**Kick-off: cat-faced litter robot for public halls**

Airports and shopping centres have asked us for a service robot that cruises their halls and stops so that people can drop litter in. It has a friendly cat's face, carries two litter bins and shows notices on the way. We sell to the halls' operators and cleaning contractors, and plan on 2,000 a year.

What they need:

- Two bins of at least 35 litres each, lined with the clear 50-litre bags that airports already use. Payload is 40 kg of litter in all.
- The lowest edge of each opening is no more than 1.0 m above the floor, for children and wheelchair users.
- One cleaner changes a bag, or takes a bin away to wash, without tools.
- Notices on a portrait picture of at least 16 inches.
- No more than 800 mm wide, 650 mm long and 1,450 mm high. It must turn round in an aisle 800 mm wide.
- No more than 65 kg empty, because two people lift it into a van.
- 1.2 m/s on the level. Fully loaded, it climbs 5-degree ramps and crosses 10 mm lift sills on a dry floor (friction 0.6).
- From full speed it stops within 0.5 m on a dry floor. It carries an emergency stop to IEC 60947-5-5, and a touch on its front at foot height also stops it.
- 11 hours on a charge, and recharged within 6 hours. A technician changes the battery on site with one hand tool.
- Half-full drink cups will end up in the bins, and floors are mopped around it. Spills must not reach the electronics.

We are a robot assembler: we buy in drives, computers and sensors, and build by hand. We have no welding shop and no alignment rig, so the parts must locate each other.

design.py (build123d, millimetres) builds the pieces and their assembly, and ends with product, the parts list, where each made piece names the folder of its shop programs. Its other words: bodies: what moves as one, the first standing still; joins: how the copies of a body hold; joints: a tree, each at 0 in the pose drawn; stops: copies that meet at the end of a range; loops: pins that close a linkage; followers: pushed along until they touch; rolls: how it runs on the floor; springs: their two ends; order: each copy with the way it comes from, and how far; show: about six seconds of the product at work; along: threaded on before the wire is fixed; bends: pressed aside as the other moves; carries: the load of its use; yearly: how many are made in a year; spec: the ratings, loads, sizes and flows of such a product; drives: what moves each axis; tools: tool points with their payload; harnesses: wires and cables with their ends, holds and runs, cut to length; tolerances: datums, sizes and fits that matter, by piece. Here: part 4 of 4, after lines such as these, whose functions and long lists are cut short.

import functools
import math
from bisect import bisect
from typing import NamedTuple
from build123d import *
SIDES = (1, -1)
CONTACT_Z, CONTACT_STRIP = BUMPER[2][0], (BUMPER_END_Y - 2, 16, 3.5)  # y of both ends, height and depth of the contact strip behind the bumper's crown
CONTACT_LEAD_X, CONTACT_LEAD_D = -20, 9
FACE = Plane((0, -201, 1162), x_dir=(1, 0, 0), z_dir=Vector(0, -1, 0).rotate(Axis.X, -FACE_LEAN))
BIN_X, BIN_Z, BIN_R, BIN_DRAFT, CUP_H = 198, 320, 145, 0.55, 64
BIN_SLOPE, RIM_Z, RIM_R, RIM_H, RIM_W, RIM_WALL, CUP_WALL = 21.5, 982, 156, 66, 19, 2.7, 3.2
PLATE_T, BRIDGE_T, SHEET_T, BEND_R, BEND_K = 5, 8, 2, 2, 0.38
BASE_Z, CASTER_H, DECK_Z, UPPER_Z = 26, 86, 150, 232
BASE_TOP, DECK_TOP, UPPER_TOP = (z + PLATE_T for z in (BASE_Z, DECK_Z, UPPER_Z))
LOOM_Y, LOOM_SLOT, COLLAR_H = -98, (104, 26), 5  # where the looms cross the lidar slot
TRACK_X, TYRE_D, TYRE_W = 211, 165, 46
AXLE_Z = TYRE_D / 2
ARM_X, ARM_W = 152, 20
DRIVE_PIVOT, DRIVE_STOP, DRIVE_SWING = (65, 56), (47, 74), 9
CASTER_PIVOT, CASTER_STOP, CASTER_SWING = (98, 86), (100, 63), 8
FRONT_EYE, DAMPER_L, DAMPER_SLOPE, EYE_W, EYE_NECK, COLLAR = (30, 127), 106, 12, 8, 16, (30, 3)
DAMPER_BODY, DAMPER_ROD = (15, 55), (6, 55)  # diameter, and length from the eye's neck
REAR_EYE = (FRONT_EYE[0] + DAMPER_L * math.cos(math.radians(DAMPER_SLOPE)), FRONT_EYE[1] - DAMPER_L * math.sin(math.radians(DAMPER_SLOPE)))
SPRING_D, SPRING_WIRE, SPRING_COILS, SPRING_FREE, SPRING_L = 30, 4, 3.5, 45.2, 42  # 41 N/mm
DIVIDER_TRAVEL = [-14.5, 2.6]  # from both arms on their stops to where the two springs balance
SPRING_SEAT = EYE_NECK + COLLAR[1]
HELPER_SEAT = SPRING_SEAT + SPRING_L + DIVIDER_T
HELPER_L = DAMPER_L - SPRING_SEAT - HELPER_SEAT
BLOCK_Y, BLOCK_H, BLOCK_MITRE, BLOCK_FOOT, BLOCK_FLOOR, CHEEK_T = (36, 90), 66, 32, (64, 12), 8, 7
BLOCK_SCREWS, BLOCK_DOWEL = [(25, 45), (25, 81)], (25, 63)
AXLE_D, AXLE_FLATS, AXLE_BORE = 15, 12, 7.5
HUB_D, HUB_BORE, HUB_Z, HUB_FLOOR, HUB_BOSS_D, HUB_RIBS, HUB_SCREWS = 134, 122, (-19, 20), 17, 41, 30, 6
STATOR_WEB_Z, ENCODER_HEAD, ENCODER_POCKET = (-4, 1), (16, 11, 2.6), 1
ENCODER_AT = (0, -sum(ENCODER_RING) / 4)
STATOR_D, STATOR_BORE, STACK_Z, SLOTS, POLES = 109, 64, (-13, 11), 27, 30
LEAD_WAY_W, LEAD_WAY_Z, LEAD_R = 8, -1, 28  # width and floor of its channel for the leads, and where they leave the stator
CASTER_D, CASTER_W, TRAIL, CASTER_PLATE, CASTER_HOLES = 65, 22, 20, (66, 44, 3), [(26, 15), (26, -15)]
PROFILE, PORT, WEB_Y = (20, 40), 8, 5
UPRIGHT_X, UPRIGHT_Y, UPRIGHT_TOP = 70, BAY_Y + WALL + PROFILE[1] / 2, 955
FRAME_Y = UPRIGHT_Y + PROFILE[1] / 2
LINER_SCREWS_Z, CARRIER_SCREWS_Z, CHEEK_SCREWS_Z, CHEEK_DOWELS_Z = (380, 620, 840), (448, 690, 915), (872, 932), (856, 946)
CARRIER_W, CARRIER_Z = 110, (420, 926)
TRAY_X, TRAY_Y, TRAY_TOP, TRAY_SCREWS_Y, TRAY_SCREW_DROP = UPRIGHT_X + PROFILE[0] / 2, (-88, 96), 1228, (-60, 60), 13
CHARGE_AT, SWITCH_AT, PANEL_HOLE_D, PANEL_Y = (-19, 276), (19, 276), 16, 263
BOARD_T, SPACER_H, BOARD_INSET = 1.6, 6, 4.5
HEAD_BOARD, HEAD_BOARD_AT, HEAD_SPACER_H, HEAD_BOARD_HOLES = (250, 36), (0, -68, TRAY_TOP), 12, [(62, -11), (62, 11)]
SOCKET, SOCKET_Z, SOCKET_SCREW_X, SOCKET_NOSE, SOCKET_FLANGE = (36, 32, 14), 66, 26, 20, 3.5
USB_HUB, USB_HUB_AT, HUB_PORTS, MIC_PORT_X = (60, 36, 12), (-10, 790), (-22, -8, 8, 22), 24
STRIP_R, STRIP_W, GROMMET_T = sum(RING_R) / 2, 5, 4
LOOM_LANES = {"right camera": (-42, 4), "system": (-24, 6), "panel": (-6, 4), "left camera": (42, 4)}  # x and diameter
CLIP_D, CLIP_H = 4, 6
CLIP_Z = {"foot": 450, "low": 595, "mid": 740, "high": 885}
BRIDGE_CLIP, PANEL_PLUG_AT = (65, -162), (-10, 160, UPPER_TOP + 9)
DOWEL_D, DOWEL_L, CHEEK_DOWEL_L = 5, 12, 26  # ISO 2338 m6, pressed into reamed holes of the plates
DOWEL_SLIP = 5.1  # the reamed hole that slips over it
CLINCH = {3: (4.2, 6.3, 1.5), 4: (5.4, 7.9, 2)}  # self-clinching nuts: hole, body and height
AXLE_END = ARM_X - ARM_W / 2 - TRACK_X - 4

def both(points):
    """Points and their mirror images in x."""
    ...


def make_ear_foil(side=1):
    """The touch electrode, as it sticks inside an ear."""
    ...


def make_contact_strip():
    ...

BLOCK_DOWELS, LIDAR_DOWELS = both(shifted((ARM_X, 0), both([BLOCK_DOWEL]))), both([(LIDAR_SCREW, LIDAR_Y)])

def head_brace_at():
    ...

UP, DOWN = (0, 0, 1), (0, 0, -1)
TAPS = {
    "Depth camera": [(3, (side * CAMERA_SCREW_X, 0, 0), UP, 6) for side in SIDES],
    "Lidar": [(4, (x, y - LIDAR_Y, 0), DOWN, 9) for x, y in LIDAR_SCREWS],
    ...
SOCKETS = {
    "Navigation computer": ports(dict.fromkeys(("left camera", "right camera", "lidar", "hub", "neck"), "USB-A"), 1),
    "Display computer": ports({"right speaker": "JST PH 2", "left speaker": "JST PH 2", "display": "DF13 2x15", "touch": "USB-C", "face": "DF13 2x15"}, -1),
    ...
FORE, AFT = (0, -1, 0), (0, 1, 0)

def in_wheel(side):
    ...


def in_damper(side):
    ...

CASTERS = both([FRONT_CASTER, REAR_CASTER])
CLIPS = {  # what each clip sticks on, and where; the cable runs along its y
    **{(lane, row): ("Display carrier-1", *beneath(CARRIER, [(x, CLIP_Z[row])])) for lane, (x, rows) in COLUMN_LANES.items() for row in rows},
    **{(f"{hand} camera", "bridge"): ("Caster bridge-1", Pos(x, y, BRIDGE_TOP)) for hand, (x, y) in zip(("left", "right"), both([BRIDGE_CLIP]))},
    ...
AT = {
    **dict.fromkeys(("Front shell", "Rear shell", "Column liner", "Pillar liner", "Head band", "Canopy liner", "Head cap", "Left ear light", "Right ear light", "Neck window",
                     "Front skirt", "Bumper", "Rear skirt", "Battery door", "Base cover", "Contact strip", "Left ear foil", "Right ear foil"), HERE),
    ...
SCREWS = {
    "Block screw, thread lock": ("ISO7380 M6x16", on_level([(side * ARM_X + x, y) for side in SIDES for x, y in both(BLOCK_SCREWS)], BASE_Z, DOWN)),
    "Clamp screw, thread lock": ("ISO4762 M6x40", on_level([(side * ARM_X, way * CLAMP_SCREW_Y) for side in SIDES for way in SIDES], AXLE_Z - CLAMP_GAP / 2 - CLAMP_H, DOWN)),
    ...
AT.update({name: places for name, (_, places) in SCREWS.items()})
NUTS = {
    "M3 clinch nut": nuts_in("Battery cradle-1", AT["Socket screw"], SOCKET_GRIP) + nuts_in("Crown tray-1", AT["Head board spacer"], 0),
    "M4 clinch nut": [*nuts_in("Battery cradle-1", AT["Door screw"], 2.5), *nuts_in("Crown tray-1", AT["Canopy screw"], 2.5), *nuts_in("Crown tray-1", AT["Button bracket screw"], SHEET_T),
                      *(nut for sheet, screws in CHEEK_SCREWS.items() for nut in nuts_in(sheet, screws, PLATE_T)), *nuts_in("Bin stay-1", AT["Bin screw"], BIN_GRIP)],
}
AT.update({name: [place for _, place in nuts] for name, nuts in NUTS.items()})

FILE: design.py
# ---------------------------------------------------------------- wiring
# Rails. Battery 25.2 V through a 20 A fuse; drives 25.2 V, 6.4 A each (19 A in a phase at the peak torque) through two relays in series and 10 A fuses; charger 29.4 V at the pack, 5.7 A through 8 A and diodes;
#   12 V A, 3.2 A: navigation computer, lights, drivers' standby; 12 V B, 2.7 A: display computer and both displays; 5 V 0.3 A: head board. USB feeds the sensors.
# Each hub motor and its encoder head: its driver board, by their leads through the hollow axle. The drivers brake by shorting the windings, with no supply too; there is no holding brake.
# Stop button: two closed contacts, each in series with a switch of the controller and the coil of one relay, by the stop lead, head cable and system loom.
#   Either cuts the drives and their precharge; the computers stay on, and so does the drivers' standby line, which a diode keeps from feeding the bridges.
# Bumper: its contact strip reaches the controller by the bumper lead, power board and system loom. A touch or a broken wire brakes the wheels and drops both relays.
# Power switch and charge socket: power board, by the rear shell lead, a plug pair and the panel loom. The switch starts the converters; once it is off,
#   the controller holds them on until it has stopped the robot and both computers have shut down.
# Battery, drivers, controller and navigation computer share one CAN bus.
# Lidar and depth cameras: navigation computer, by USB; corner and marker cameras and microphones through the hub. Displays, face touch panel and speakers: display computer.
# Light ring, projector and ear lights: switches on the controller. Nothing has a fan.
def copies(name, *numbers):
    return [f"{name}-{k}" for k in numbers or range(1, len(AT[name]) + 1)]


def header(board_name, ref, k=1, **more):
    return {"board": f"{board_name} board-{k}", "ref": ref, **more}


def port(unit, name, k=1):
    kind, mouth_plane = SOCKETS[unit][name]
    placed = Plane(AT[unit][k - 1] * mouth_plane.location)
    return {"on": f"{unit}-{k}", "by": kind, "at": placed.origin, "out": placed.z_dir, "row": placed.x_dir, "keyed": "label"}


def lead(unit, at, out, k=1, by="lead"):
    """Where wires leave a unit, in its own frame."""
    placed = Plane(AT[unit][k - 1] * Plane(at, (1, 0, 0), out).location)
    return {"on": f"{unit}-{k}", "by": by, "at": placed.origin, "out": placed.z_dir, "row": placed.x_dir}


def panel_plug(out, mate, **more):
    """One half of the inline pair at which the rear shell parts from the chassis."""
    return {"on": "Upper deck-1", "by": "Mini-Fit 2x2", "at": PANEL_PLUG_AT, "out": out, "row": (1, 0, 0), "mates": mate, **more}


def inside_of(shape, start, way):
    """Where a line from inside the robot first meets a piece."""
    return min((point for point, _ in shape.find_intersection_points(Axis(start, way))), key=lambda point: point.dot(Vector(way)))


def clip(*key):
    placed = Plane(CLIPS[key][1]).offset(CLIP_H)
    return {"by": f"Cable clip-{list(CLIPS).index(key) + 1}", "at": placed.origin, "along": placed.y_dir}


def taped(x, z, d):
    return {"by": "tape", "on": "Display carrier-1", "at": (x, d / 2 + 0.2 - FRAME_Y, z), "along": UP}


def holds_of(lane):
    """The clips of a lane, and its notch in the grommet."""
    holds = {where: clip(name, where) for name, where in CLIPS if name == lane}
    if lane in LOOM_LANES:
        holds["grommet"] = {"by": "Loom grommet-2", "at": (LOOM_LANES[lane][0], LOOM_Y, UPPER_TOP + GROMMET_T / 2), "along": UP, "after": "Loom grommet-2"}
    return holds


def harness(name, after, a, b, *way, lane=None, **content):
    """A harness with two ends; way: free lengths, holds and points between them."""
    return {"name": name, "after": after, "ends": {"a": a, "b": b}, "holds": holds_of(lane) | content.pop("holds", {}), "runs": [{"via": ["a", *way, "b"], **content.pop("run", {})}], **content}


def wires(*rows):
    """Pin to like pin: net, size and colour, amps; None leaves a pin empty."""
    return [[row[0], f"a.{pin_number}", f"b.{pin_number}", *row[1:]] for pin_number, row in enumerate(rows, 1) if row]


def cable(kind, amps=0, d=CLIP_D, cores=(), ends="ab"):
    inside = {"cores": [[net, str(k), str(k), colour, load] for k, (net, colour, load) in enumerate(cores, 1)]} if cores else {"amps": amps}
    return [{"kind": kind, "d": d, "from": ends[0], "to": ends[1], **inside}]


CAN = ("CANH", "AWG26 yellow", 0.05), ("CANL", "AWG26 green", 0.05)
KEY_WIRES = ("KEY_OUT", "AWG24 white", 0.01), ("KEY_IN", "AWG24 grey", 0.01)
CHARGE_WIRES = ("CHARGE", "AWG18 PTFE red", 5.7), ("GND", "AWG18 PTFE black", 5.7)
USB, THIN_USB, EDP = cable("USB cable", 0.4), ("USB cable", 0.2, 2), "eDP data cable"
COLUMN_RUN = "foot", 148, "low", 148, "mid", 148, "high"
BASE_STEP, BODY_STEP, COLUMN_STEP = "@deck", "Loom grommet-1", "Carrier screw-1"
HARNESSES = [
    {"name": "Battery lead", "after": BASE_STEP,
     "ends": {"a": header("Power", "J1"), "can": header("Power", "J8"), "b": lead("Battery socket", (0, 0, SOCKET[1] / 2), UP)},
     "holds": {"fork": {"at": (0, -104, 120), "along": UP}},
     "runs": [["b", 75, "fork", 58, "a"], ["fork", 105, (-12, -135, 150), "can"]],
     "wires": wires(("GND", "AWG12 silicone black", 16), ("BATT", "AWG12 silicone red", 16)) + [[net, f"can.{k}", f"b.{k + 2}", *rest] for k, (net, *rest) in enumerate(CAN, 1)]},
    harness("System loom", BODY_STEP, header("Power", "J6", after=BASE_STEP), header("Motion controller", "J1"), 170, "grommet", 105, lane="system", run={"cover": "braid"},
            wires=wires(*CAN, ("COIL_A", "AWG26 white", 0.1), ("HOLD", "AWG26 brown", 0.01), ("CHARGING", "AWG26 blue", 0.01), ("KEY", "AWG26 pink", 0.01), ("CLOSE_B", "AWG26 orange", 0.01),
                        ("+12VA", "AWG20 red", 3.2), ("+12VB", "AWG20 orange", 2.7), *[("GND", "AWG20 black", 3)] * 2, ("BUMP", "AWG26 violet", 0.01), None, ("COIL_B", "AWG26 grey", 0.1))),
    harness("Bumper lead", "@nose skirt", header("Power", "J9"), lead("Contact strip", inside_of(make_contact_strip(), (CONTACT_LEAD_X, 0, CONTACT_Z), FORE), AFT), 120, (CONTACT_LEAD_X, -264, 88),
            run={"cover": "twisted"}, wires=wires(("BUMP", "AWG24 violet", 0.01), ("GND", "AWG24 black", 0.01))),
    harness("Panel loom", BODY_STEP, header("Power", "J7", after=BASE_STEP), panel_plug(FORE, "Rear shell lead.a"), 178, "grommet", 235, (-10, -40, 280), (-10, 45, 275), "deck", 52,
            lane="panel", run={"cover": "ties"}, wires=wires(*KEY_WIRES, *CHARGE_WIRES)),
    {"name": "Rear shell lead", "after": "Panel nut-4",
     "ends": {"a": panel_plug(AFT, "Panel loom.b", after="@back"), "b": lead("Power switch", (0, 0, -26), DOWN, by="solder"), "charge": lead("Charge socket", (0, 0, -18), DOWN, by="solder")},
     "runs": [["a", 82, "b"], ["a", 84, "charge"]],
     "wires": wires(*KEY_WIRES) + [[net, f"a.{k + 2}", f"charge.{k}", *rest] for k, (net, *rest) in enumerate(CHARGE_WIRES, 1)]},
    harness("Navigation supply", BODY_STEP, header("Motion controller", "J2"), port("Navigation computer", "supply"), 72, wires=wires(("+12VA", "AWG20 red", 2.2), ("GND", "AWG20 black", 2.2), *CAN)),
    harness("Display supply", BODY_STEP, header("Motion controller", "J3"), port("Display computer", "supply"), 68, wires=wires(("+12VB", "AWG20 orange", 2.7), ("GND", "AWG20 black", 2.7))),
    harness("Network cable", BODY_STEP, port("Navigation computer", "network"), port("Display computer", "network"), 155, (0, 80, 252), cables=cable("Cat6")),
    harness("Lidar cable", BODY_STEP, lead("Lidar", (0, 0, 0), UP), port("Navigation computer", "lidar"), 130, "deck", 105, lane="lidar", cables=USB),
    harness("Left camera cable", BODY_STEP, port("Depth camera", "usb"), port("Navigation computer", "left camera"), 67, "bridge", 176, "grommet", 110, lane="left camera", cables=USB),
    harness("Right camera cable", BODY_STEP, port("Depth camera", "usb", 2), port("Navigation computer", "right camera"), 67, "bridge", 176, "grommet", 180, (0, -120, 268), "deck", 75, lane="right camera", cables=USB),
    harness("Left speaker lead", BODY_STEP, lead("Speaker", (0, 0, 0), UP), port("Display computer", "left speaker"), 255, (60, -62, 244), (-100, -70, 244), run={"cover": "twisted"},
            wires=wires(("LEFT+", "AWG24 red", 1), ("LEFT-", "AWG24 black", 1))),
    harness("Right speaker lead", BODY_STEP, lead("Speaker", (0, 0, 0), UP, 2), port("Display computer", "right speaker"), 55, run={"cover": "twisted"},
            wires=wires(("RIGHT+", "AWG24 red", 1), ("RIGHT-", "AWG24 black", 1))),
    harness("Light ring cable", BODY_STEP, header("Motion controller", "J6"), lead("LED strip", (0, STRIP_R, 0), UP), 110, "deck", 150, lane="ring",
            cables=cable("2x0.25 cable", cores=[("+12VL", "red", 0.5), ("RING", "black", 0.5)])),
    harness("Projector cable", COLUMN_STEP, header("Motion controller", "J5"), lead("Floor projector", (0, 30, 24), UP), 130, "deck", 225, (10, -205, 262), lane="projector",
            cables=cable("2x0.14 cable", cores=[("+12VL", "red", 0.25), ("BEAM", "black", 0.25)])),
    harness("Head cable", COLUMN_STEP, header("Motion controller", "J4"), header("Head", "J1"), 130, "deck", 295, (34, -222, 275), *COLUMN_RUN, 236, (45, -214, 1020), "cheek", 205, (50, -118, 1182), lane="head",
            cables=cable("9x0.08 cable", cores=[("LOOP_A", "brown", 0.1), ("LOOP_B", "pink", 0.1), ("+5V", "red", 0.12), ("GND", "black", 0.02), ("EARS", "blue", 0.1),
                                                ("TOUCH_L", "yellow", 0.01), ("TOUCH_R", "green", 0.01), ("COIL_A", "white", 0.1), ("COIL_B", "grey", 0.1)])),
    harness("Stop lead", COLUMN_STEP, header("Head", "J2"), lead("Stop button", (0, 0, -24), DOWN, by="solder"), 165, (-22, -12, 1205),
            wires=wires(("LOOP_A", "AWG24 brown", 0.1), ("COIL_A", "AWG24 white", 0.1), ("COIL_B", "AWG24 grey", 0.1), ("LOOP_B", "AWG24 pink", 0.1))),
    harness("Front display cable", COLUMN_STEP, port("Display computer", "display"), port("Front display", "video"), 145, "deck", 290, (-42, -215, 272), "foot", 142, lane="display", cables=cable(EDP, 1)),
    harness("Face cable", COLUMN_STEP, port("Display computer", "face"), port("Face display", "video"), 185, "deck", 270, (-53, -212, 268), *COLUMN_RUN, 290, (-48, -190, 1050), lane="face", cables=cable(EDP, 0.4)),
    harness("Touch cable", COLUMN_STEP, port("Display computer", "touch"), port("Face display", "touch"), 145, "deck", 240, (-98, -228, 300), *COLUMN_RUN[:-1], "tape", 285, (-102, -215, 1000), lane="touch",
            cables=cable("USB cable", 0.1), holds={"tape": taped(-TRAY_X - PLATE_T - CLIP_D, CLIP_Z["high"], CLIP_D)}),
    harness("Neck camera cable", COLUMN_STEP, port("Navigation computer", "neck"), port("Depth camera", "usb", 3), 165, "deck", 270, (53, -212, 268), *COLUMN_RUN, 255, (45, -205, 1060), lane="neck", cables=USB),
    harness("Hub cable", COLUMN_STEP, port("Navigation computer", "hub"), port("USB hub", "host"), 135, "deck", 290, (30, -205, 280), *COLUMN_RUN[:3], 162, lane="hub", cables=cable("USB cable", 0.8)),
    {"name": "Crown cables", "after": COLUMN_STEP,
     "ends": {"a": port("USB hub", "marker"), "b": lead("Marker camera", (0, 0, -20), DOWN), "c": port("USB hub", "microphones"), "d": port("Microphone array", "usb")},
     "holds": holds_of("crown"), "runs": [["a", 80, "high", 246, (-40, -214, 1020), "cheek", 245, (-55, -100, 1200), "b"], ["c", 80, "high"], ["cheek", 280, (-40, -100, 1200), (15, -45, 1203), "d"]], "cables": cable(*THIN_USB) + cable(*THIN_USB, ends="cd")},
]
for k, (hand, side) in enumerate((("Left", 1), ("Right", -1)), 1):
    phases = wires(*((f"MOTOR_{phase}", f"AWG18 PTFE {colour}", 6.4) for phase, colour in zip("UVW", ("yellow", "green", "blue"))))
    encoder = wires(*((net, f"AWG28 PTFE {colour}", 0.03) for net, colour in (("+5V", "red"), ("GND", "black"), ("ENC_A", "white"), ("ENC_B", "grey"), ("ENC_ABS", "brown"))))
    in_motor = lambda *at: (in_wheel(side) * Pos(*at)).position
    through_axle = in_motor(0, 0, -12), in_motor(0, 0, AXLE_END - 6), (side * 84, 6, 112), "clip"
    dab = lambda along, *at: {"by": "glue", "on": f"Stator carrier-{k}", "at": in_motor(*at), "along": along, "after": f"Encoder head-{k}"}
    HARNESSES += [
        harness(f"{hand} motor lead", f"Motor driver board-{k}", lead("Stator", (0, LEAD_R, STACK_Z[1]), DOWN, k), header("Motor driver", "J3", k, fitted_in_place=True),
                214, in_motor(0, 13, 2), *through_axle, 62, holds={"clip": clip("motor", side)}, wires=phases),
        harness(f"{hand} encoder lead", f"Motor driver board-{k}", lead("Encoder head", (*ENCODER_AT, STATOR_WEB_Z[0] + ENCODER_POCKET), UP, k), header("Motor driver", "J4", k, fitted_in_place=True),
                41, in_motor(3, -21, 3.5), in_motor(15, -15, 3.5), "web", 30, "channel", 202, in_motor(2, 17, 2), in_motor(0, 11, 2), *through_axle, 75 + 13 * side,
                holds={"clip": clip("motor", side), "web": dab(UP, 22, 0, STATOR_WEB_Z[1] + 1.2), "channel": dab(AFT, 8, 22, STATOR_WEB_Z[1] + 1.2)}, wires=encoder),
        harness(f"{hand} drive supply", BASE_STEP, header("Power", f"J{k + 1}", keyed="length"), header("Motor driver", "J1", k), 138,
                wires=wires(("GND", "AWG16 silicone black", 6.4), (f"V{hand.upper()}>VM", "AWG16 silicone red", 6.4))),
        harness(f"{hand} drive bus", BASE_STEP, header("Power", f"J{k + 3}", keyed="length"), header("Motor driver", "J2", k), 138, (side * 40, -122, 112), run={"cover": "twisted"},
                wires=wires(("STANDBY", "AWG26 red", 0.1), ("GND", "AWG26 black", 0.1), *CAN)),
        harness(f"{hand} ear lead", "Cap screw-1", header("Head", f"J{k + 2}", keyed="length"), lead(f"{hand} ear foil", inside_of(make_ear_foil(side), (side * 96, -100, 0), UP), (0, -2, -1)), 95, (side * 96, -90, 1218),
                wires=wires((f"PAD_{hand[0]}", "AWG28 white", 0.01))),
        harness(f"{hand} corner camera cable", "Front shell screw-1", port("USB hub", hand.lower()), lead("Corner camera", (0, 0, -13), DOWN, k), 91, "tape", 132 + 6 * side, (side * 70, -256, 940), cables=cable(*THIN_USB),
                holds={"tape": taped(USB_HUB_AT[0] + side * HUB_PORTS[-1], CARRIER_Z[1] - 26, THIN_USB[2])}),
    ]


# ---------------------------------------------------------------- pieces, bodies, joints and order of assembly
def made(material, finish, *names, folder=None, **more):
    return {name: {"folder": folder or name.lower().replace(" ", "_"), "material": material, "finish": finish, **more} for name in names}


def bought(what, finish, grams, name, material=None, **more):
    pitch = {3: 0.5, 4: 0.7, 6: 1}
    threads = [{"male": False, "d": d, "pitch": pitch[d], "from": at, "to": Vector(at) + Vector(way) * depth} for d, at, way, depth in TAPS.get(name, ())]
    return {name: {"bought": what, "finish": finish, "grams": grams, **({"material": material} if material else {}), **({"threads": threads} if threads else {}), **more}}


def spacer_threads(high):
    return [{"male": True, "d": 3, "pitch": 0.5, "from": [0, 0, 0], "to": [0, 0, -5]}, {"male": False, "d": 3, "pitch": 0.5, "from": [0, 0, high], "to": [0, 0, high - 5]}]


def damper_thread(male, length):
    return [{"male": male, "d": DAMPER_BODY[0], "pitch": 1, "from": [0, 0, EYE_NECK], "to": [0, 0, EYE_NECK + length]}]


WHITE, BLACK, GRAPHITE, BIN_BLACK = "#f1f1ee plastic", "#17181b plastic", "#2b2d31 plastic", "#1b1d25 plastic"
PANEL_THREAD = [{"male": True, "d": PANEL_HOLE_D, "pitch": 1, "from": [0, 0, 0], "to": [0, 0, -10]}]
CASTER, DAMPER = "swivel castor 65 mm, polyurethane, double ball race, 50 kg", "coil-over oil damper with M15x1 body and a spring seat on its rod, 90 to 120 eye to eye"
MOTOR, ENCODER = "frameless outer-rotor BLDC motor 122 x 24, 24 V 150 W, 5 N m", "magnetic ring encoder, 1024 lines, with leads"
PIECES = {
    **made("ABS", WHITE, "Front shell", "Rear shell", "Head band", "Front skirt", "Rear skirt", "Battery door"),
    **made("ABS", BLACK, "Column liner", "Pillar liner", "Canopy liner", "Bay floor"),
    **made("PC-ABS", GRAPHITE, "Head cap"),
    **made("PC-ABS", "#3d4552 plastic", "Base cover"),
    **made("TPE", "#9a9da3 plastic", "Bumper"),
    **made("PC", "#2f7dff plastic", "Light ring", "Left ear light", "Right ear light"),
    **made("PC", "#0c0c10 plastic", "Neck window"),
    **made("acrylic", "#101218 plastic", "Display surround", "Depth window"),
    **made("PP", BIN_BLACK, "Bin", "Bin cup"),
    **made("ABS", "#d9b90f plastic", "Yellow bag rim", folder="bag_rim"),
    **made("ABS", "#8f928c plastic", "Grey bag rim", folder="bag_rim"),
    **made("mild steel S235", "zinc steel", "Base plate"),
    **made("aluminium 5052-H32", "aluminium", "Deck plate", "Upper deck", "Head cheek", "Head brace"),
    **made("steel DC01", "zinc steel", "Battery cradle", "Base camera bracket", "Cross member", "Display carrier", "Neck bracket", "Crown tray", "Button bracket", "Splash guard"),
    **made("aluminium 5052-H32", "black paint", "Bin carrier"),
    **made("steel DC01", "black paint", "Bin stay"),
    **made("aluminium 6061-T6", "aluminium", "Caster bridge", "Nose gusset", "Lower post", "Caster post", "Upper post", "Support block", "Drive arm", "Axle clamp"),
    **made("aluminium 6063-T6", "aluminium", "Upright", "Rail"),
    **made("aluminium A356", "aluminium", "Left caster arm", "Right caster arm"),
    **made("aluminium A380", "aluminium", "Hub", "Hub cover", "Stator carrier"),
    **made("alloy steel 42CrMo4", "blackened steel", "Axle", "Pivot pin", "Damper pin", "Stop pin"),
    **made("spring steel", "#4aa8e0 paint", "Spring", "Helper spring"),
    **made("acetal (POM)", BLACK, "Spring divider"),
    **made("rubber NR", "black rubber", "Tyre"),
    **made("TPU", "black rubber", "Stop sleeve"),
    **made("foam", "black rubber", "Microphone gasket", "Button seal"),
    **made("rubber EPDM", "black rubber", "Loom grommet"),
    **made("FR4", "green", "Power board", "Motor driver board", "Motion controller board", "Head board"),
    **bought(MOTOR, "copper", 1200, "Stator", "electrical steel M270-35A"),
    **bought(MOTOR, "steel", 470, "Rotor", "mild steel S235"),
    **bought(ENCODER, BLACK, 6, "Encoder ring"),
    **bought(ENCODER, "green plastic", 2, "Encoder head"),
    **bought(CASTER, "zinc steel", 100, "Caster plate", "steel DC01"),
    **bought(CASTER, "zinc steel", 110, "Caster fork", "steel DC01"),
    **bought(CASTER, "dark grey plastic", 80, "Caster wheel"),
    **bought(DAMPER, "blackened steel", 60, "Damper body", "steel C45", threads=damper_thread(True, 20)),
    **bought(DAMPER, "chrome", 33, "Damper rod", "steel C45"),
    **bought("coil-over spring collar 30 mm, M15x1 with locking insert", "aluminium", 11, "Spring collar", "aluminium 6061-T6", threads=damper_thread(False, 8)),
    **bought("cylindrical rubber buffer 30 x 45 with M6 insert, 55 Shore A, 51 N/mm", "black rubber", 48, "Pitch buffer", "rubber NR"),
    **bought("flanged PTFE-lined bronze plain bush 10 x 12 x 9, 140 MPa", "bronze", 3, "Bush", "phosphor bronze"),
    **bought("lithium-ion battery pack 25.2 V 30 Ah, 7 x 6 cells 21700 of 5 Ah, with BMS protection and thermistor", GRAPHITE, 5000, "Battery"),
    **bought("blind-mate battery socket 40 A with leads", BLACK, 30, "Battery socket"),
    **bought("isolating grommet for a 7 mm hole, with flanged M3 sleeve", "black rubber", 1, "Socket grommet", "rubber EPDM"),
    **bought("self-adhesive microcellular polyurethane pad 70 x 18 x 6", "black rubber", 3, "Battery pad", "foam"),
    **bought("self-adhesive hard felt strip 16 x 2", "dark grey plastic", 3, "Glide strip", "felt"),
    **bought("self-adhesive ribbon switch 16 x 3.5, normally open, 8.2 kohm end resistor, 30 V 0.1 A, with lead", BLACK, 52, "Contact strip", "TPE"),
    **{name: spec for hand in ("Left", "Right") for name, spec in bought("self-adhesive copper foil touch electrode 40 x 40 with lead", "copper", 2, f"{hand} ear foil", "copper").items()},
    **bought("fanless Linux computer 12 V 15 W with CAN and Wi-Fi", "aluminium", 520, "Navigation computer"),
    **bought("fanless Android computer 12 V 10 W with two eDP outputs, amplifier and Wi-Fi", "aluminium", 480, "Display computer"),
    **bought("2D lidar scanner, 25 m, USB 5 V 2 W", BLACK, 170, "Lidar"),
    **bought("boxed loudspeaker 4 ohm 10 W", BLACK, 180, "Speaker"),
    **bought("RGB-D depth camera, USB 5 V 2 W", "dark grey plastic", 60, "Depth camera"),
    **bought("wide-angle USB camera, keyed 14 mm barrel, 5 V", "#0c0c10 plastic", 8, "Corner camera"),

    **bought("infrared USB camera, M16 stem with locating peg, 5 V", "#0c0c10 plastic", 30, "Marker camera", threads=PANEL_THREAD),
    **bought("six-microphone USB array, 70 mm, 5 V", "green plastic", 20, "Microphone array"),
    **bought("emergency stop button 16 mm, one-piece body, 29 mm head, latching, two normally closed contacts, 30 V 3 A", "#d01818 plastic", 25, "Stop button", threads=PANEL_THREAD),
    **bought("GX16 charge socket, 2 poles, 7 A", "chrome", 14, "Charge socket", threads=PANEL_THREAD),
    **bought("latching push switch 16 mm, 36 V 5 A", "chrome", 16, "Power switch", threads=PANEL_THREAD),
    **bought("panel nut M16x1", "chrome", 2, "Panel nut", threads=[{"male": False, "d": PANEL_HOLE_D, "pitch": 1, "from": [0, 0, 0], "to": [0, 0, 3]}]),
    **bought("18.5 inch LCD module 1080 x 1920, eDP, 12 V 12 W", "#bfe0ff plastic", 1900, "Front display"),
    **bought("10.1 inch touch LCD 1280 x 800, eDP and USB, 12 V 4 W", BLACK, 280, "Face display"),
    **bought("toughened smoked cover glass 282 x 188 x 1.1", "#08090e plastic", 130, "Face glass", "glass"),
    **bought("toughened clear cover glass 252 x 526 x 2", "clear", 640, "Display glass", "glass"),
    **bought("LED gobo projector 12 V 3 W", "#0c0c10 plastic", 60, "Floor projector"),
    **bought("four-port USB hub module, self-adhesive, 5 V", BLACK, 30, "USB hub"),
    **bought("blue LED ring strip, self-adhesive, 12 V 6 W", "#2f7dff plastic", 40, "LED strip"),
    **bought("clear polyethylene bin bag, 50 litres", "clear", 25, "Bag", "LDPE", flexible=True),
    **bought("self-adhesive EPDM sponge strip 12 x 2.5", "black rubber", 8, "Rim seal", "foam"),
    **bought("flanged spacer M4, 8 x 3.6 with a 17 mm flange", "aluminium", 2, "Bin stud", "aluminium 6061-T6"),
    **bought("rubber sealing bush for a 7.5 hole and a 4 mm lead", "black rubber", 1, "Axle grommet", "rubber EPDM"),
    **bought("self-adhesive cable clip for 4 mm", "white plastic", 1, "Cable clip", "PA6"),
    **bought("hexagon spacer M3x6, male and female", "brass", 1, "Board spacer", "brass C360", threads=spacer_threads(SPACER_H)),
    **bought("hexagon spacer M3x12, male and female", "brass", 2, "Head board spacer", "brass C360", threads=spacer_threads(HEAD_SPACER_H)),
    "Bearing inner ring": {"bought": "BEARING 6002"},
    "Bearing outer ring": {"bought": "BEARING 6002"},
    "Pivot clip": {"bought": "DIN6799 8"},
    "Damper clip": {"bought": "DIN6799 5"},
    "Stop clip": {"bought": "DIN6799 5"},
    "Dowel": {"bought": f"ISO2338 {DOWEL_D}x{DOWEL_L}"},
    "Cheek dowel": {"bought": f"ISO2338 {DOWEL_D}x{CHEEK_DOWEL_L}"},
    "Cheek nut": {"bought": "ISO7040 M5"},
    **{f"M{size} clinch nut": {"bought": f"CLINCH M{size}"} for size in CLINCH},
    **{name: {"bought": standard} for name, (standard, _) in SCREWS.items()},
}


def put(what, way=None, travel=40):
    return {"put": [what] if isinstance(what, str) else what, **({"from": [round(v, 5) for v in way], "travel": travel} if way else {})}


def fit(name, *numbers, travel=None, sign=1):
    """Steps that bring copies in along their own axes, all of one direction together."""
    ways = {}
    for copy in copies(name, *numbers):
        axis = Plane(AT[name][int(copy.rpartition("-")[2]) - 1]).z_dir * sign
        ways.setdefault(tuple(round(v, 5) + 0.0 for v in axis), []).append(copy)
    return [put(some, way, travel or float(SCREWS[name][0].rpartition("x")[2]) + 2) for way, some in ways.items()]


def group(name, way, travel, *steps):
    return [{"group": name, "steps": list(steps)}, put("@" + name, way, travel)]


def block_of(k, size):
    """The numbers of the k-th set of so many copies."""
    return range((k - 1) * size + 1, k * size + 1)


def stick_clips(*bases):
    return fit("Cable clip", *(k for k, (base, _) in enumerate(CLIPS.values(), 1) if base in bases), travel=12)


def with_nuts(sheet):
    """A sheet, and the clinch nuts that are pressed into it."""
    numbers = {name: [k for k, (base, _) in enumerate(nuts, 1) if base == sheet] for name, nuts in NUTS.items()}
    return [put(sheet), *(step for name, some in numbers.items() if some for step in fit(name, *some, travel=4))]


def caster_steps(k):
    return [put([f"Caster {part}-{k}" for part in ("plate", "fork", "wheel")], DOWN, 20), *fit("Caster screw, thread lock", *block_of(k, 4))]


bodies, joints, joins, stops, loops, springs, followers, running_gear = {"chassis": ["Base plate-1"]}, [], [], [], [], [], [], []
for k, (hand, side) in enumerate((("left", 1), ("right", -1)), 1):
    one = lambda *names: [f"{name}-{k}" for name in names]
    front, rear = block_of(k, 2)
    x, out, inward = side * ARM_X, (side, 0, 0), (-side, 0, 0)
    arms = {front: f"Drive arm-{k}", rear: f"{hand.capitalize()} caster arm-1"}
    drive_arm, caster_arm, wheel, damper, piston, divider = (f"{hand} {name}" for name in ("drive arm", "caster arm", "wheel", "damper", "damper rod", "spring divider"))
    on_arm = lambda n: [arms[n], *copies("Bush", n, n + 4), f"Damper pin-{n}", f"Damper clip-{n}"]
    bodies[drive_arm] = on_arm(front) + one("Axle", "Axle clamp", "Axle grommet", "Stator carrier", "Stator", "Encoder head") + copies("Clamp screw, thread lock", front, rear) + copies("Bearing inner ring", front, rear)
    bodies[wheel] = one("Hub", "Hub cover", "Rotor", "Tyre", "Encoder ring") + copies("Bearing outer ring", front, rear) + copies("Hub screw, thread lock", *block_of(k, HUB_SCREWS))
    bodies[caster_arm] = on_arm(rear) + [f"Caster plate-{k + 2}"] + copies("Caster screw, thread lock", *block_of(k + 2, 4))
    bodies[damper], bodies[piston] = one("Damper body", "Spring collar", "Spring"), one("Damper rod", "Helper spring")  # both follow the arms, whose stops set their travel
    bodies[divider] = one("Spring divider")
    along = Plane(in_damper(side))
    joints += [
        {"name": drive_arm, "type": "hinge", "on": "chassis", "moves": drive_arm, "at": [x, *DRIVE_PIVOT], "axis": [1, 0, 0], "range": [-DRIVE_SWING, DRIVE_SWING], "holds_by": "load"},
        {"name": caster_arm, "type": "hinge", "on": "chassis", "moves": caster_arm, "at": [x, *CASTER_PIVOT], "axis": [1, 0, 0], "range": [-CASTER_SWING, CASTER_SWING], "holds_by": "load"},
        {"name": wheel, "type": "hinge", "on": drive_arm, "moves": wheel, "at": [side * TRACK_X, 0, AXLE_Z], "axis": [1, 0, 0]},
        {"name": damper, "type": "hinge", "on": drive_arm, "moves": damper, "at": [x, *FRONT_EYE], "axis": [1, 0, 0]},
        {"name": piston, "type": "slide", "on": damper, "moves": piston, "at": along.offset(DAMPER_L / 2).origin, "axis": along.z_dir},
        {"name": divider, "type": "slide", "on": damper, "moves": divider, "at": along.offset(HELPER_SEAT).origin, "axis": along.z_dir, "range": DIVIDER_TRAVEL, "holds_by": "load"},
    ]
    loops.append({"between": [piston, caster_arm], "at": [x, *REAR_EYE], "axis": [1, 0, 0]})
    followers.append({"joint": divider, "between": one("Spring divider", "Damper rod"), "toward": 1})
    springs += [{"copy": f"Spring-{k}", "from": [damper, along.offset(SPRING_SEAT).origin], "to": [divider, along.offset(SPRING_SEAT + SPRING_L).origin]},
                {"copy": f"Helper spring-{k}", "from": [divider, along.offset(HELPER_SEAT).origin], "to": [piston, along.offset(HELPER_SEAT + HELPER_L).origin]}]
    stops += [{"joint": joint, "at": way * swing, "between": [arms[n], f"Stop sleeve-{n}"]} for joint, swing, n in ((drive_arm, DRIVE_SWING, front), (caster_arm, CASTER_SWING, rear)) for way in SIDES]
    joins += [[*one("Stator carrier", "Axle"), "press"], [*one("Stator", "Stator carrier"), "glue"], [*one("Axle grommet", "Axle"), "press"],
              [*one("Rotor", "Hub"), "glue"], [*one("Tyre", "Hub"), "overmould"], [*one("Encoder ring", "Hub cover"), "glue"], [*one("Encoder head", "Stator carrier"), "glue"],
              [f"Bearing outer ring-{front}", f"Hub cover-{k}", "press"], [f"Bearing outer ring-{rear}", f"Hub-{k}", "press"]]
    for n in (front, rear):
        joins += [[f"Bearing inner ring-{n}", f"Axle-{k}", "press"],  # a push fit, located by the axle's collar
                  *([bush, arms[n], "press"] for bush in copies("Bush", n, n + 4))]  # sold oversize for an H7 bore, drawn as fitted
    bearing = lambda n: [f"Bearing inner ring-{n}", f"Bearing outer ring-{n}"]
    bushed = lambda n: [put(arms[n]), *fit("Bush", n, n + 4, travel=10), put(f"Stop sleeve-{n}", out, 25)]
    running_gear += [
        *group(f"{hand} suspension", UP, 120, put(f"Support block-{k}"),
               *group(f"{hand} bushed drive arm", UP, 80, *bushed(front)), *group(f"{hand} bushed caster arm", UP, 80, *bushed(rear)),
               *fit("Pivot pin", front, rear, travel=45, sign=-1), *fit("Stop pin", front, rear, travel=45, sign=-1),
               *group(f"{hand} strut", UP, 40, put(one("Damper body", "Damper rod")), *(put(one(name), -along.z_dir, 100) for name in ("Helper spring", "Spring divider", "Spring", "Spring collar"))),
               *fit("Damper pin", front, rear, travel=26, sign=-1),
               *(put(copies(name, front, rear), -Plane(AT[name][front - 1]).x_dir, 14) for name in ("Pivot clip", "Stop clip", "Damper clip"))),
        *fit("Block screw, thread lock", *block_of(k, 4)), *caster_steps(k + 2),
        {"group": f"{hand} hub motor", "steps": [
            put(f"Axle-{k}"), put(f"Stator carrier-{k}", out), put(f"Stator-{k}", out), put(f"Encoder head-{k}", inward), put(f"Axle grommet-{k}", inward, 10),
            *group(f"{hand} rim", out, 50, put(one("Hub")), put(one("Tyre"), out, 50), put(bearing(rear), inward), put(f"Rotor-{k}", inward)),
            *group(f"{hand} lid", inward, 70, put(f"Hub cover-{k}"), put(bearing(front), out), put(f"Encoder ring-{k}", out)), *fit("Hub screw, thread lock", *block_of(k, HUB_SCREWS))]},
        {"put": [f"@{hand} hub motor"], "path": [[0, 0, -AXLE_D / 2], [side * 60, 0, 0]]},
        put(f"Axle clamp-{k}", DOWN, 12), *fit("Clamp screw, thread lock", front, rear)]

for k, ((x, y), name) in enumerate(zip(CASTERS, ("left front", "right front", "left rear", "right rear")), 1):
    swivel, roller = f"{name} swivel", f"{name} caster"
    bodies[swivel], bodies[roller] = [f"Caster fork-{k}"], [f"Caster wheel-{k}"]
    joints += [{"name": swivel, "type": "hinge", "on": "chassis" if y < 0 else f"{name.split()[0]} caster arm", "moves": swivel, "at": [x, y, CASTER_H - 8], "axis": UP},
               {"name": roller, "type": "hinge", "on": swivel, "moves": roller, "at": [x, y + TRAIL, CASTER_D / 2], "axis": [1, 0, 0]}]

BONDED = {"Front shell-1": ["Display surround", "Neck window", "Corner camera"], "Head cap-1": ["Face glass", "Left ear light", "Right ear light", "Head band", "Left ear foil", "Right ear foil", "Microphone gasket", "Button seal"],
          "Face glass-1": ["Face display"], "Display surround-1": ["Display glass"], "Front skirt-1": ["Contact strip"], "Battery cradle-1": ["Battery pad"], "Deck plate-1": ["Glide strip"],
          "Base cover-1": ["Depth window"], "Upper deck-1": ["LED strip", "Loom grommet"], "Display carrier-1": ["USB hub"], "Microphone gasket-1": ["Microphone array"]}
joins += [[copy, base, "glue"] for base, names in BONDED.items() for name in names for copy in copies(name)]  # glass and windows sit on elastic tape that isn't drawn
joins += [[f"Cable clip-{k}", base, "glue"] for k, (base, _) in enumerate(CLIPS.values(), 1)] + [["Bumper-1", "Front skirt-1", "snap"]]
joins += [[f"{name}-{k}", sheet, "press"] for name, nuts in NUTS.items() for k, (sheet, _) in enumerate(nuts, 1)]
joins += [[pin_copy, "Base plate-1", "press"] for pin_copy in copies("Dowel", 1, 2, 3, 4)] + [[pin_copy, "Upper deck-1", "press"] for pin_copy in copies("Dowel", 5, 6)]
joins += [[pin_copy, f"Head cheek-{k}", "press"] for k in (1, 2) for pin_copy in copies("Cheek dowel", *block_of(k, 2))]
for k, rim in enumerate(("Yellow bag rim-1", "Grey bag rim-1"), 1):
    joins += [[f"Bin-{k}", f"Bin cup-{k}", "rests"], [f"Bag-{k}", f"Bin-{k}", "rests"], [rim, f"Bag-{k}", "rests"], [f"Rim seal-{k}", rim, "glue"]]

ORDER = [
    put("Base plate-1"), *fit("Dowel", 1, 2, 3, 4, travel=10), *running_gear, put(copies("Splash guard"), UP), *fit("Guard screw"),
    *group("cradle", UP, 120, *with_nuts("Battery cradle-1"), put("Battery pad-1", AFT),
           *group("socket", FORE, 40, put("Battery socket-1"), *fit("Socket grommet", travel=10)), *fit("Socket screw"), *stick_clips("Battery cradle-1")), *fit("Cradle screw"),
    *fit("Board spacer", *range(1, 9), travel=10), put(copies("Motor driver board"), UP), *fit("Board screw", *range(1, 9)),
    put(copies("Lower post"), UP), *fit("Base plate screw, thread lock", 1, 2),
    *group("deck", UP, 160, put("Deck plate-1"), put(copies("Upper post"), UP), *fit("Deck screw, thread lock", *block_of(1, 6)),
           put(copies("Pitch buffer") + copies("Glide strip"), DOWN), *fit("Buffer screw, thread lock"),
           *(step for k in (1, 2) for step in group(f"base camera {k}", (0, -1, -1), 30, put(f"Base camera bracket-{k}"), *fit("Depth camera", k, travel=20), *fit("Camera screw", *block_of(k, 2)))),
           *fit("Bracket screw"),
           *group("nose", DOWN, 70, put("Caster bridge-1"), put(copies("Caster post") + copies("Nose gusset"), UP), *fit("Bridge screw, thread lock"), *caster_steps(1), *caster_steps(2), *stick_clips("Caster bridge-1"),
                  *fit("Board spacer", *block_of(3, 4), travel=10), put("Power board-1", UP), *fit("Board screw", *block_of(3, 4))),
           *fit("Deck screw, thread lock", *range(7, 15))),
    *fit("Deck screw, thread lock", 15, 16), *fit("Base plate screw, thread lock", *range(3, 9)),
    *group("sensor band", UP, 140, put("Base cover-1"), put(copies("Depth window"), UP, 20)), *fit("Cover screw"),
    *group("frame", UP, 60, put("Upper deck-1"), put(copies("Upright"), UP), *fit("Foot screw, thread lock"), *fit("Dowel", 5, 6, travel=10),
           put(["Lidar-1", "LED strip-1", *copies("Speaker")], DOWN), *fit("Lidar screw"), *fit("Speaker screw"), put(copies("Light ring"), DOWN), *fit("Light ring screw"),
           put(copies("Rail"), UP), *fit("Rail screw, thread lock")),
    *fit("Upper deck screw, thread lock"),
    *fit("Board spacer", *block_of(4, 4), travel=10), put("Motion controller board-1", UP), *fit("Board screw", *block_of(4, 4)),
    put(["Navigation computer-1", "Display computer-1"], UP), *fit("Computer screw"), *stick_clips("Upper deck-1"), put(copies("Loom grommet", 1), UP), put(copies("Loom grommet", 2), UP),
    put(copies("Cross member"), AFT), *fit("Cross member screw"),
    *group("head frame", UP, 120, *with_nuts("Crown tray-1"), put("Marker camera-1", UP),
           *fit("Panel nut", 2, travel=30), *group("button", UP, 40, put("Button bracket-1"), put("Stop button-1", UP), *fit("Panel nut", 1, travel=30)), *fit("Button bracket screw"),
           *fit("Head board spacer", travel=10), put("Head board-1", UP), *fit("Board screw", *block_of(5, 4)),
           put("Head cheek-1", (1, 0, 0)), put("Head cheek-2", (-1, 0, 0)), *stick_clips(*copies("Head cheek")),
           *group("neck camera", FORE, 50, *with_nuts("Neck bracket-1"), *fit("Depth camera", 3, travel=20), *fit("Camera screw", 5, 6)),
           *group("brace", -Plane(head_brace_at()).z_dir, 40, *with_nuts("Head brace-1")), *fit("Cheek screw")),
    *fit("Cheek dowel", travel=30), *fit("Cheek bolt"), *fit("Cheek nut", travel=14),
    *group("display", FORE, 60, put("Display carrier-1"), put("Front display-1", FORE), *fit("Display screw"), put("Floor projector-1", DOWN), *fit("Projector screw"), put("USB hub-1", AFT),
           *stick_clips("Display carrier-1")),
    *fit("Carrier screw"),
    *group("front", FORE, 300, put("Front shell-1"), put(["Display surround-1", "Neck window-1"], FORE), put("Display glass-1", FORE), *fit("Corner camera", travel=20)), *fit("Front shell screw"),
    *group("back", AFT, 300, put("Rear shell-1"), put(["Charge socket-1", "Power switch-1"], AFT), *fit("Panel nut", 3, 4, travel=30)), *fit("Rear shell screw"), *fit("Tub screw"),
    *group("face", UP, 220, put("Head cap-1"), put("Left ear light-1", (1, 0, 0)), put("Right ear light-1", (-1, 0, 0)), put("Head band-1", DOWN),
           put(["Left ear foil-1", "Right ear foil-1", "Microphone gasket-1", "Button seal-1"], DOWN), put("Microphone array-1", DOWN),
           *group("touch screen", FACE.z_dir, 20, put("Face glass-1"), put("Face display-1", -FACE.z_dir))),
    *fit("Cap screw", travel=150), put("Canopy liner-1", (0, 1, -2), 60), *fit("Canopy screw", travel=90),
    *({"put": [liner], "path": [[0, way * 90, 0], [450, 0, 0]]} for liner, way in (("Column liner-1", 1), ("Pillar liner-1", -1))),
    *({"put": copies("Liner screw", *block_of(k, 4)), "path": [[0, way * 10, 0], [450, 0, 0]]} for k, way in enumerate(SIDES, 1)), *fit("Pillar screw", travel=45),
    put("Bay floor-1", (1, 0, 0), 560),
    *group("nose skirt", FORE, 300, put("Front skirt-1"), put("Contact strip-1", FORE, 220), put("Bumper-1", FORE, 220)), put("Rear skirt-1", AFT, 300), *fit("Skirt screw"),
    put("Battery-1", AFT, 340), put("Battery door-1", AFT, 60), *fit("Door screw"),
    put("Bin carrier-1", UP), *fit("Bin carrier screw"), put(copies("Bin cup"), UP), *fit("Cup screw", travel=110),
    *group("stay", (1, 0, 0), 300, *with_nuts("Bin stay-1"), *fit("Bin stud", travel=10), *fit("Bin screw")), *fit("Stay screw"),
    *(step for k, (rim, side) in enumerate((("Yellow bag rim-1", 1), ("Grey bag rim-1", -1)), 1) for step in (
        {"put": [f"Bin-{k}"], "path": [[0, 0, CUP_H], [side * 350, 0, 0]]}, {"put": [f"Bag-{k}"], "in_place": "opened"},
        {"group": f"bag rim {k}", "steps": [put(rim), put(f"Rim seal-{k}", DOWN, RIM_H)]}, {"put": [f"@bag rim {k}"], "path": [[0, 0, RIM_H + 10], [side * 350, 0, 0]]})),
]

DOWEL_HOLES = {  # diameter, true position, and a point on each axis
    "Base plate": (DOWEL_D, 0.1, [(x, y, PLATE_T / 2) for x, y in BLOCK_DOWELS]),
    "Support block": (DOWEL_SLIP, 0.05, [(x, y, BASE_TOP + BLOCK_FOOT[1] / 2) for x, y in both([BLOCK_DOWEL])]),
    "Head cheek": (DOWEL_D, 0.05, [(-UPRIGHT_Y, z, PLATE_T / 2) for z in CHEEK_DOWELS_Z]),
    "Upright": (DOWEL_SLIP, 0.05, [(PROFILE[0] / 2 - 1, 0, z - UPPER_TOP) for z in CHEEK_DOWELS_Z]),
}
WHEEL_SPEED = round(math.degrees(1200 / AXLE_Z))  # 1.2 m/s
PAYLOAD_KG = 40
product = {
    "name": "Cat-faced wheeled indoor service robot with two litter bins",
    "yearly": 2000,
    "pieces": PIECES,
    "bodies": bodies,
    "joins": joins,
    "joints": joints,
    "stops": stops,
    "loops": loops,
    "springs": springs,
    "followers": followers,
    "bends": [["Pitch buffer-1", "Left caster arm-1"], ["Pitch buffer-2", "Right caster arm-1"]],
    "drives": [{"joint": f"{hand} wheel", "by": [f"Stator-{k}", f"Rotor-{k}"], "rated": 5, "peak": 15, "speed": WHEEL_SPEED, "brake": False} for k, hand in enumerate(("left", "right"), 1)],
    "tools": [{"on": f"Bin-{k}", "at": [side * BIN_X, 0, BIN_Z + 12], "payload_kg": PAYLOAD_KG / 2} for k, side in enumerate(SIDES, 1)],
    "rolls": {"along": FORE, "wheels": [["left wheel", "Tyre-1"], ["right wheel", "Tyre-2"], *([name, parts[0]] for name, parts in bodies.items() if name.endswith("caster"))]},
    "carries": [{"on": copies("Bin"), "newtons": round(PAYLOAD_KG * 9.81)}],
    "tolerances": {name: {"features": [{"at": at, "d": d, "size": "H7", "position": zone} for at in points]} for name, (d, zone, points) in DOWEL_HOLES.items()},
    "harnesses": HARNESSES,
    "order": ORDER,
    "show": [
        {"move": {"roll": 500}, "seconds": 1.3},
        {"move": {"roll": 620, "left drive arm": -8, "right drive arm": -8, "left caster arm": 0, "right caster arm": 0}, "seconds": 0.5},
        {"move": {"roll": 800, "left drive arm": 0, "right drive arm": 0, "left caster arm": 7, "right caster arm": 7}, "seconds": 0.7},
        {"move": {"roll": 1050, "left drive arm": 0, "right drive arm": 0, "left caster arm": 0, "right caster arm": 0}, "seconds": 0.8},
        {"light": True, "seconds": 1},
        {"move": {"roll": 980, **{name: 180 for name in bodies if name.endswith("swivel")}}, "seconds": 0.7},
        {"move": {"roll": 400}, "seconds": 1.4},
    ],
    "spec": {"size": [708, 570, 1290], "grams": 57000, "volts": 25.2, "watts": 60, "run_hours": 11},
}
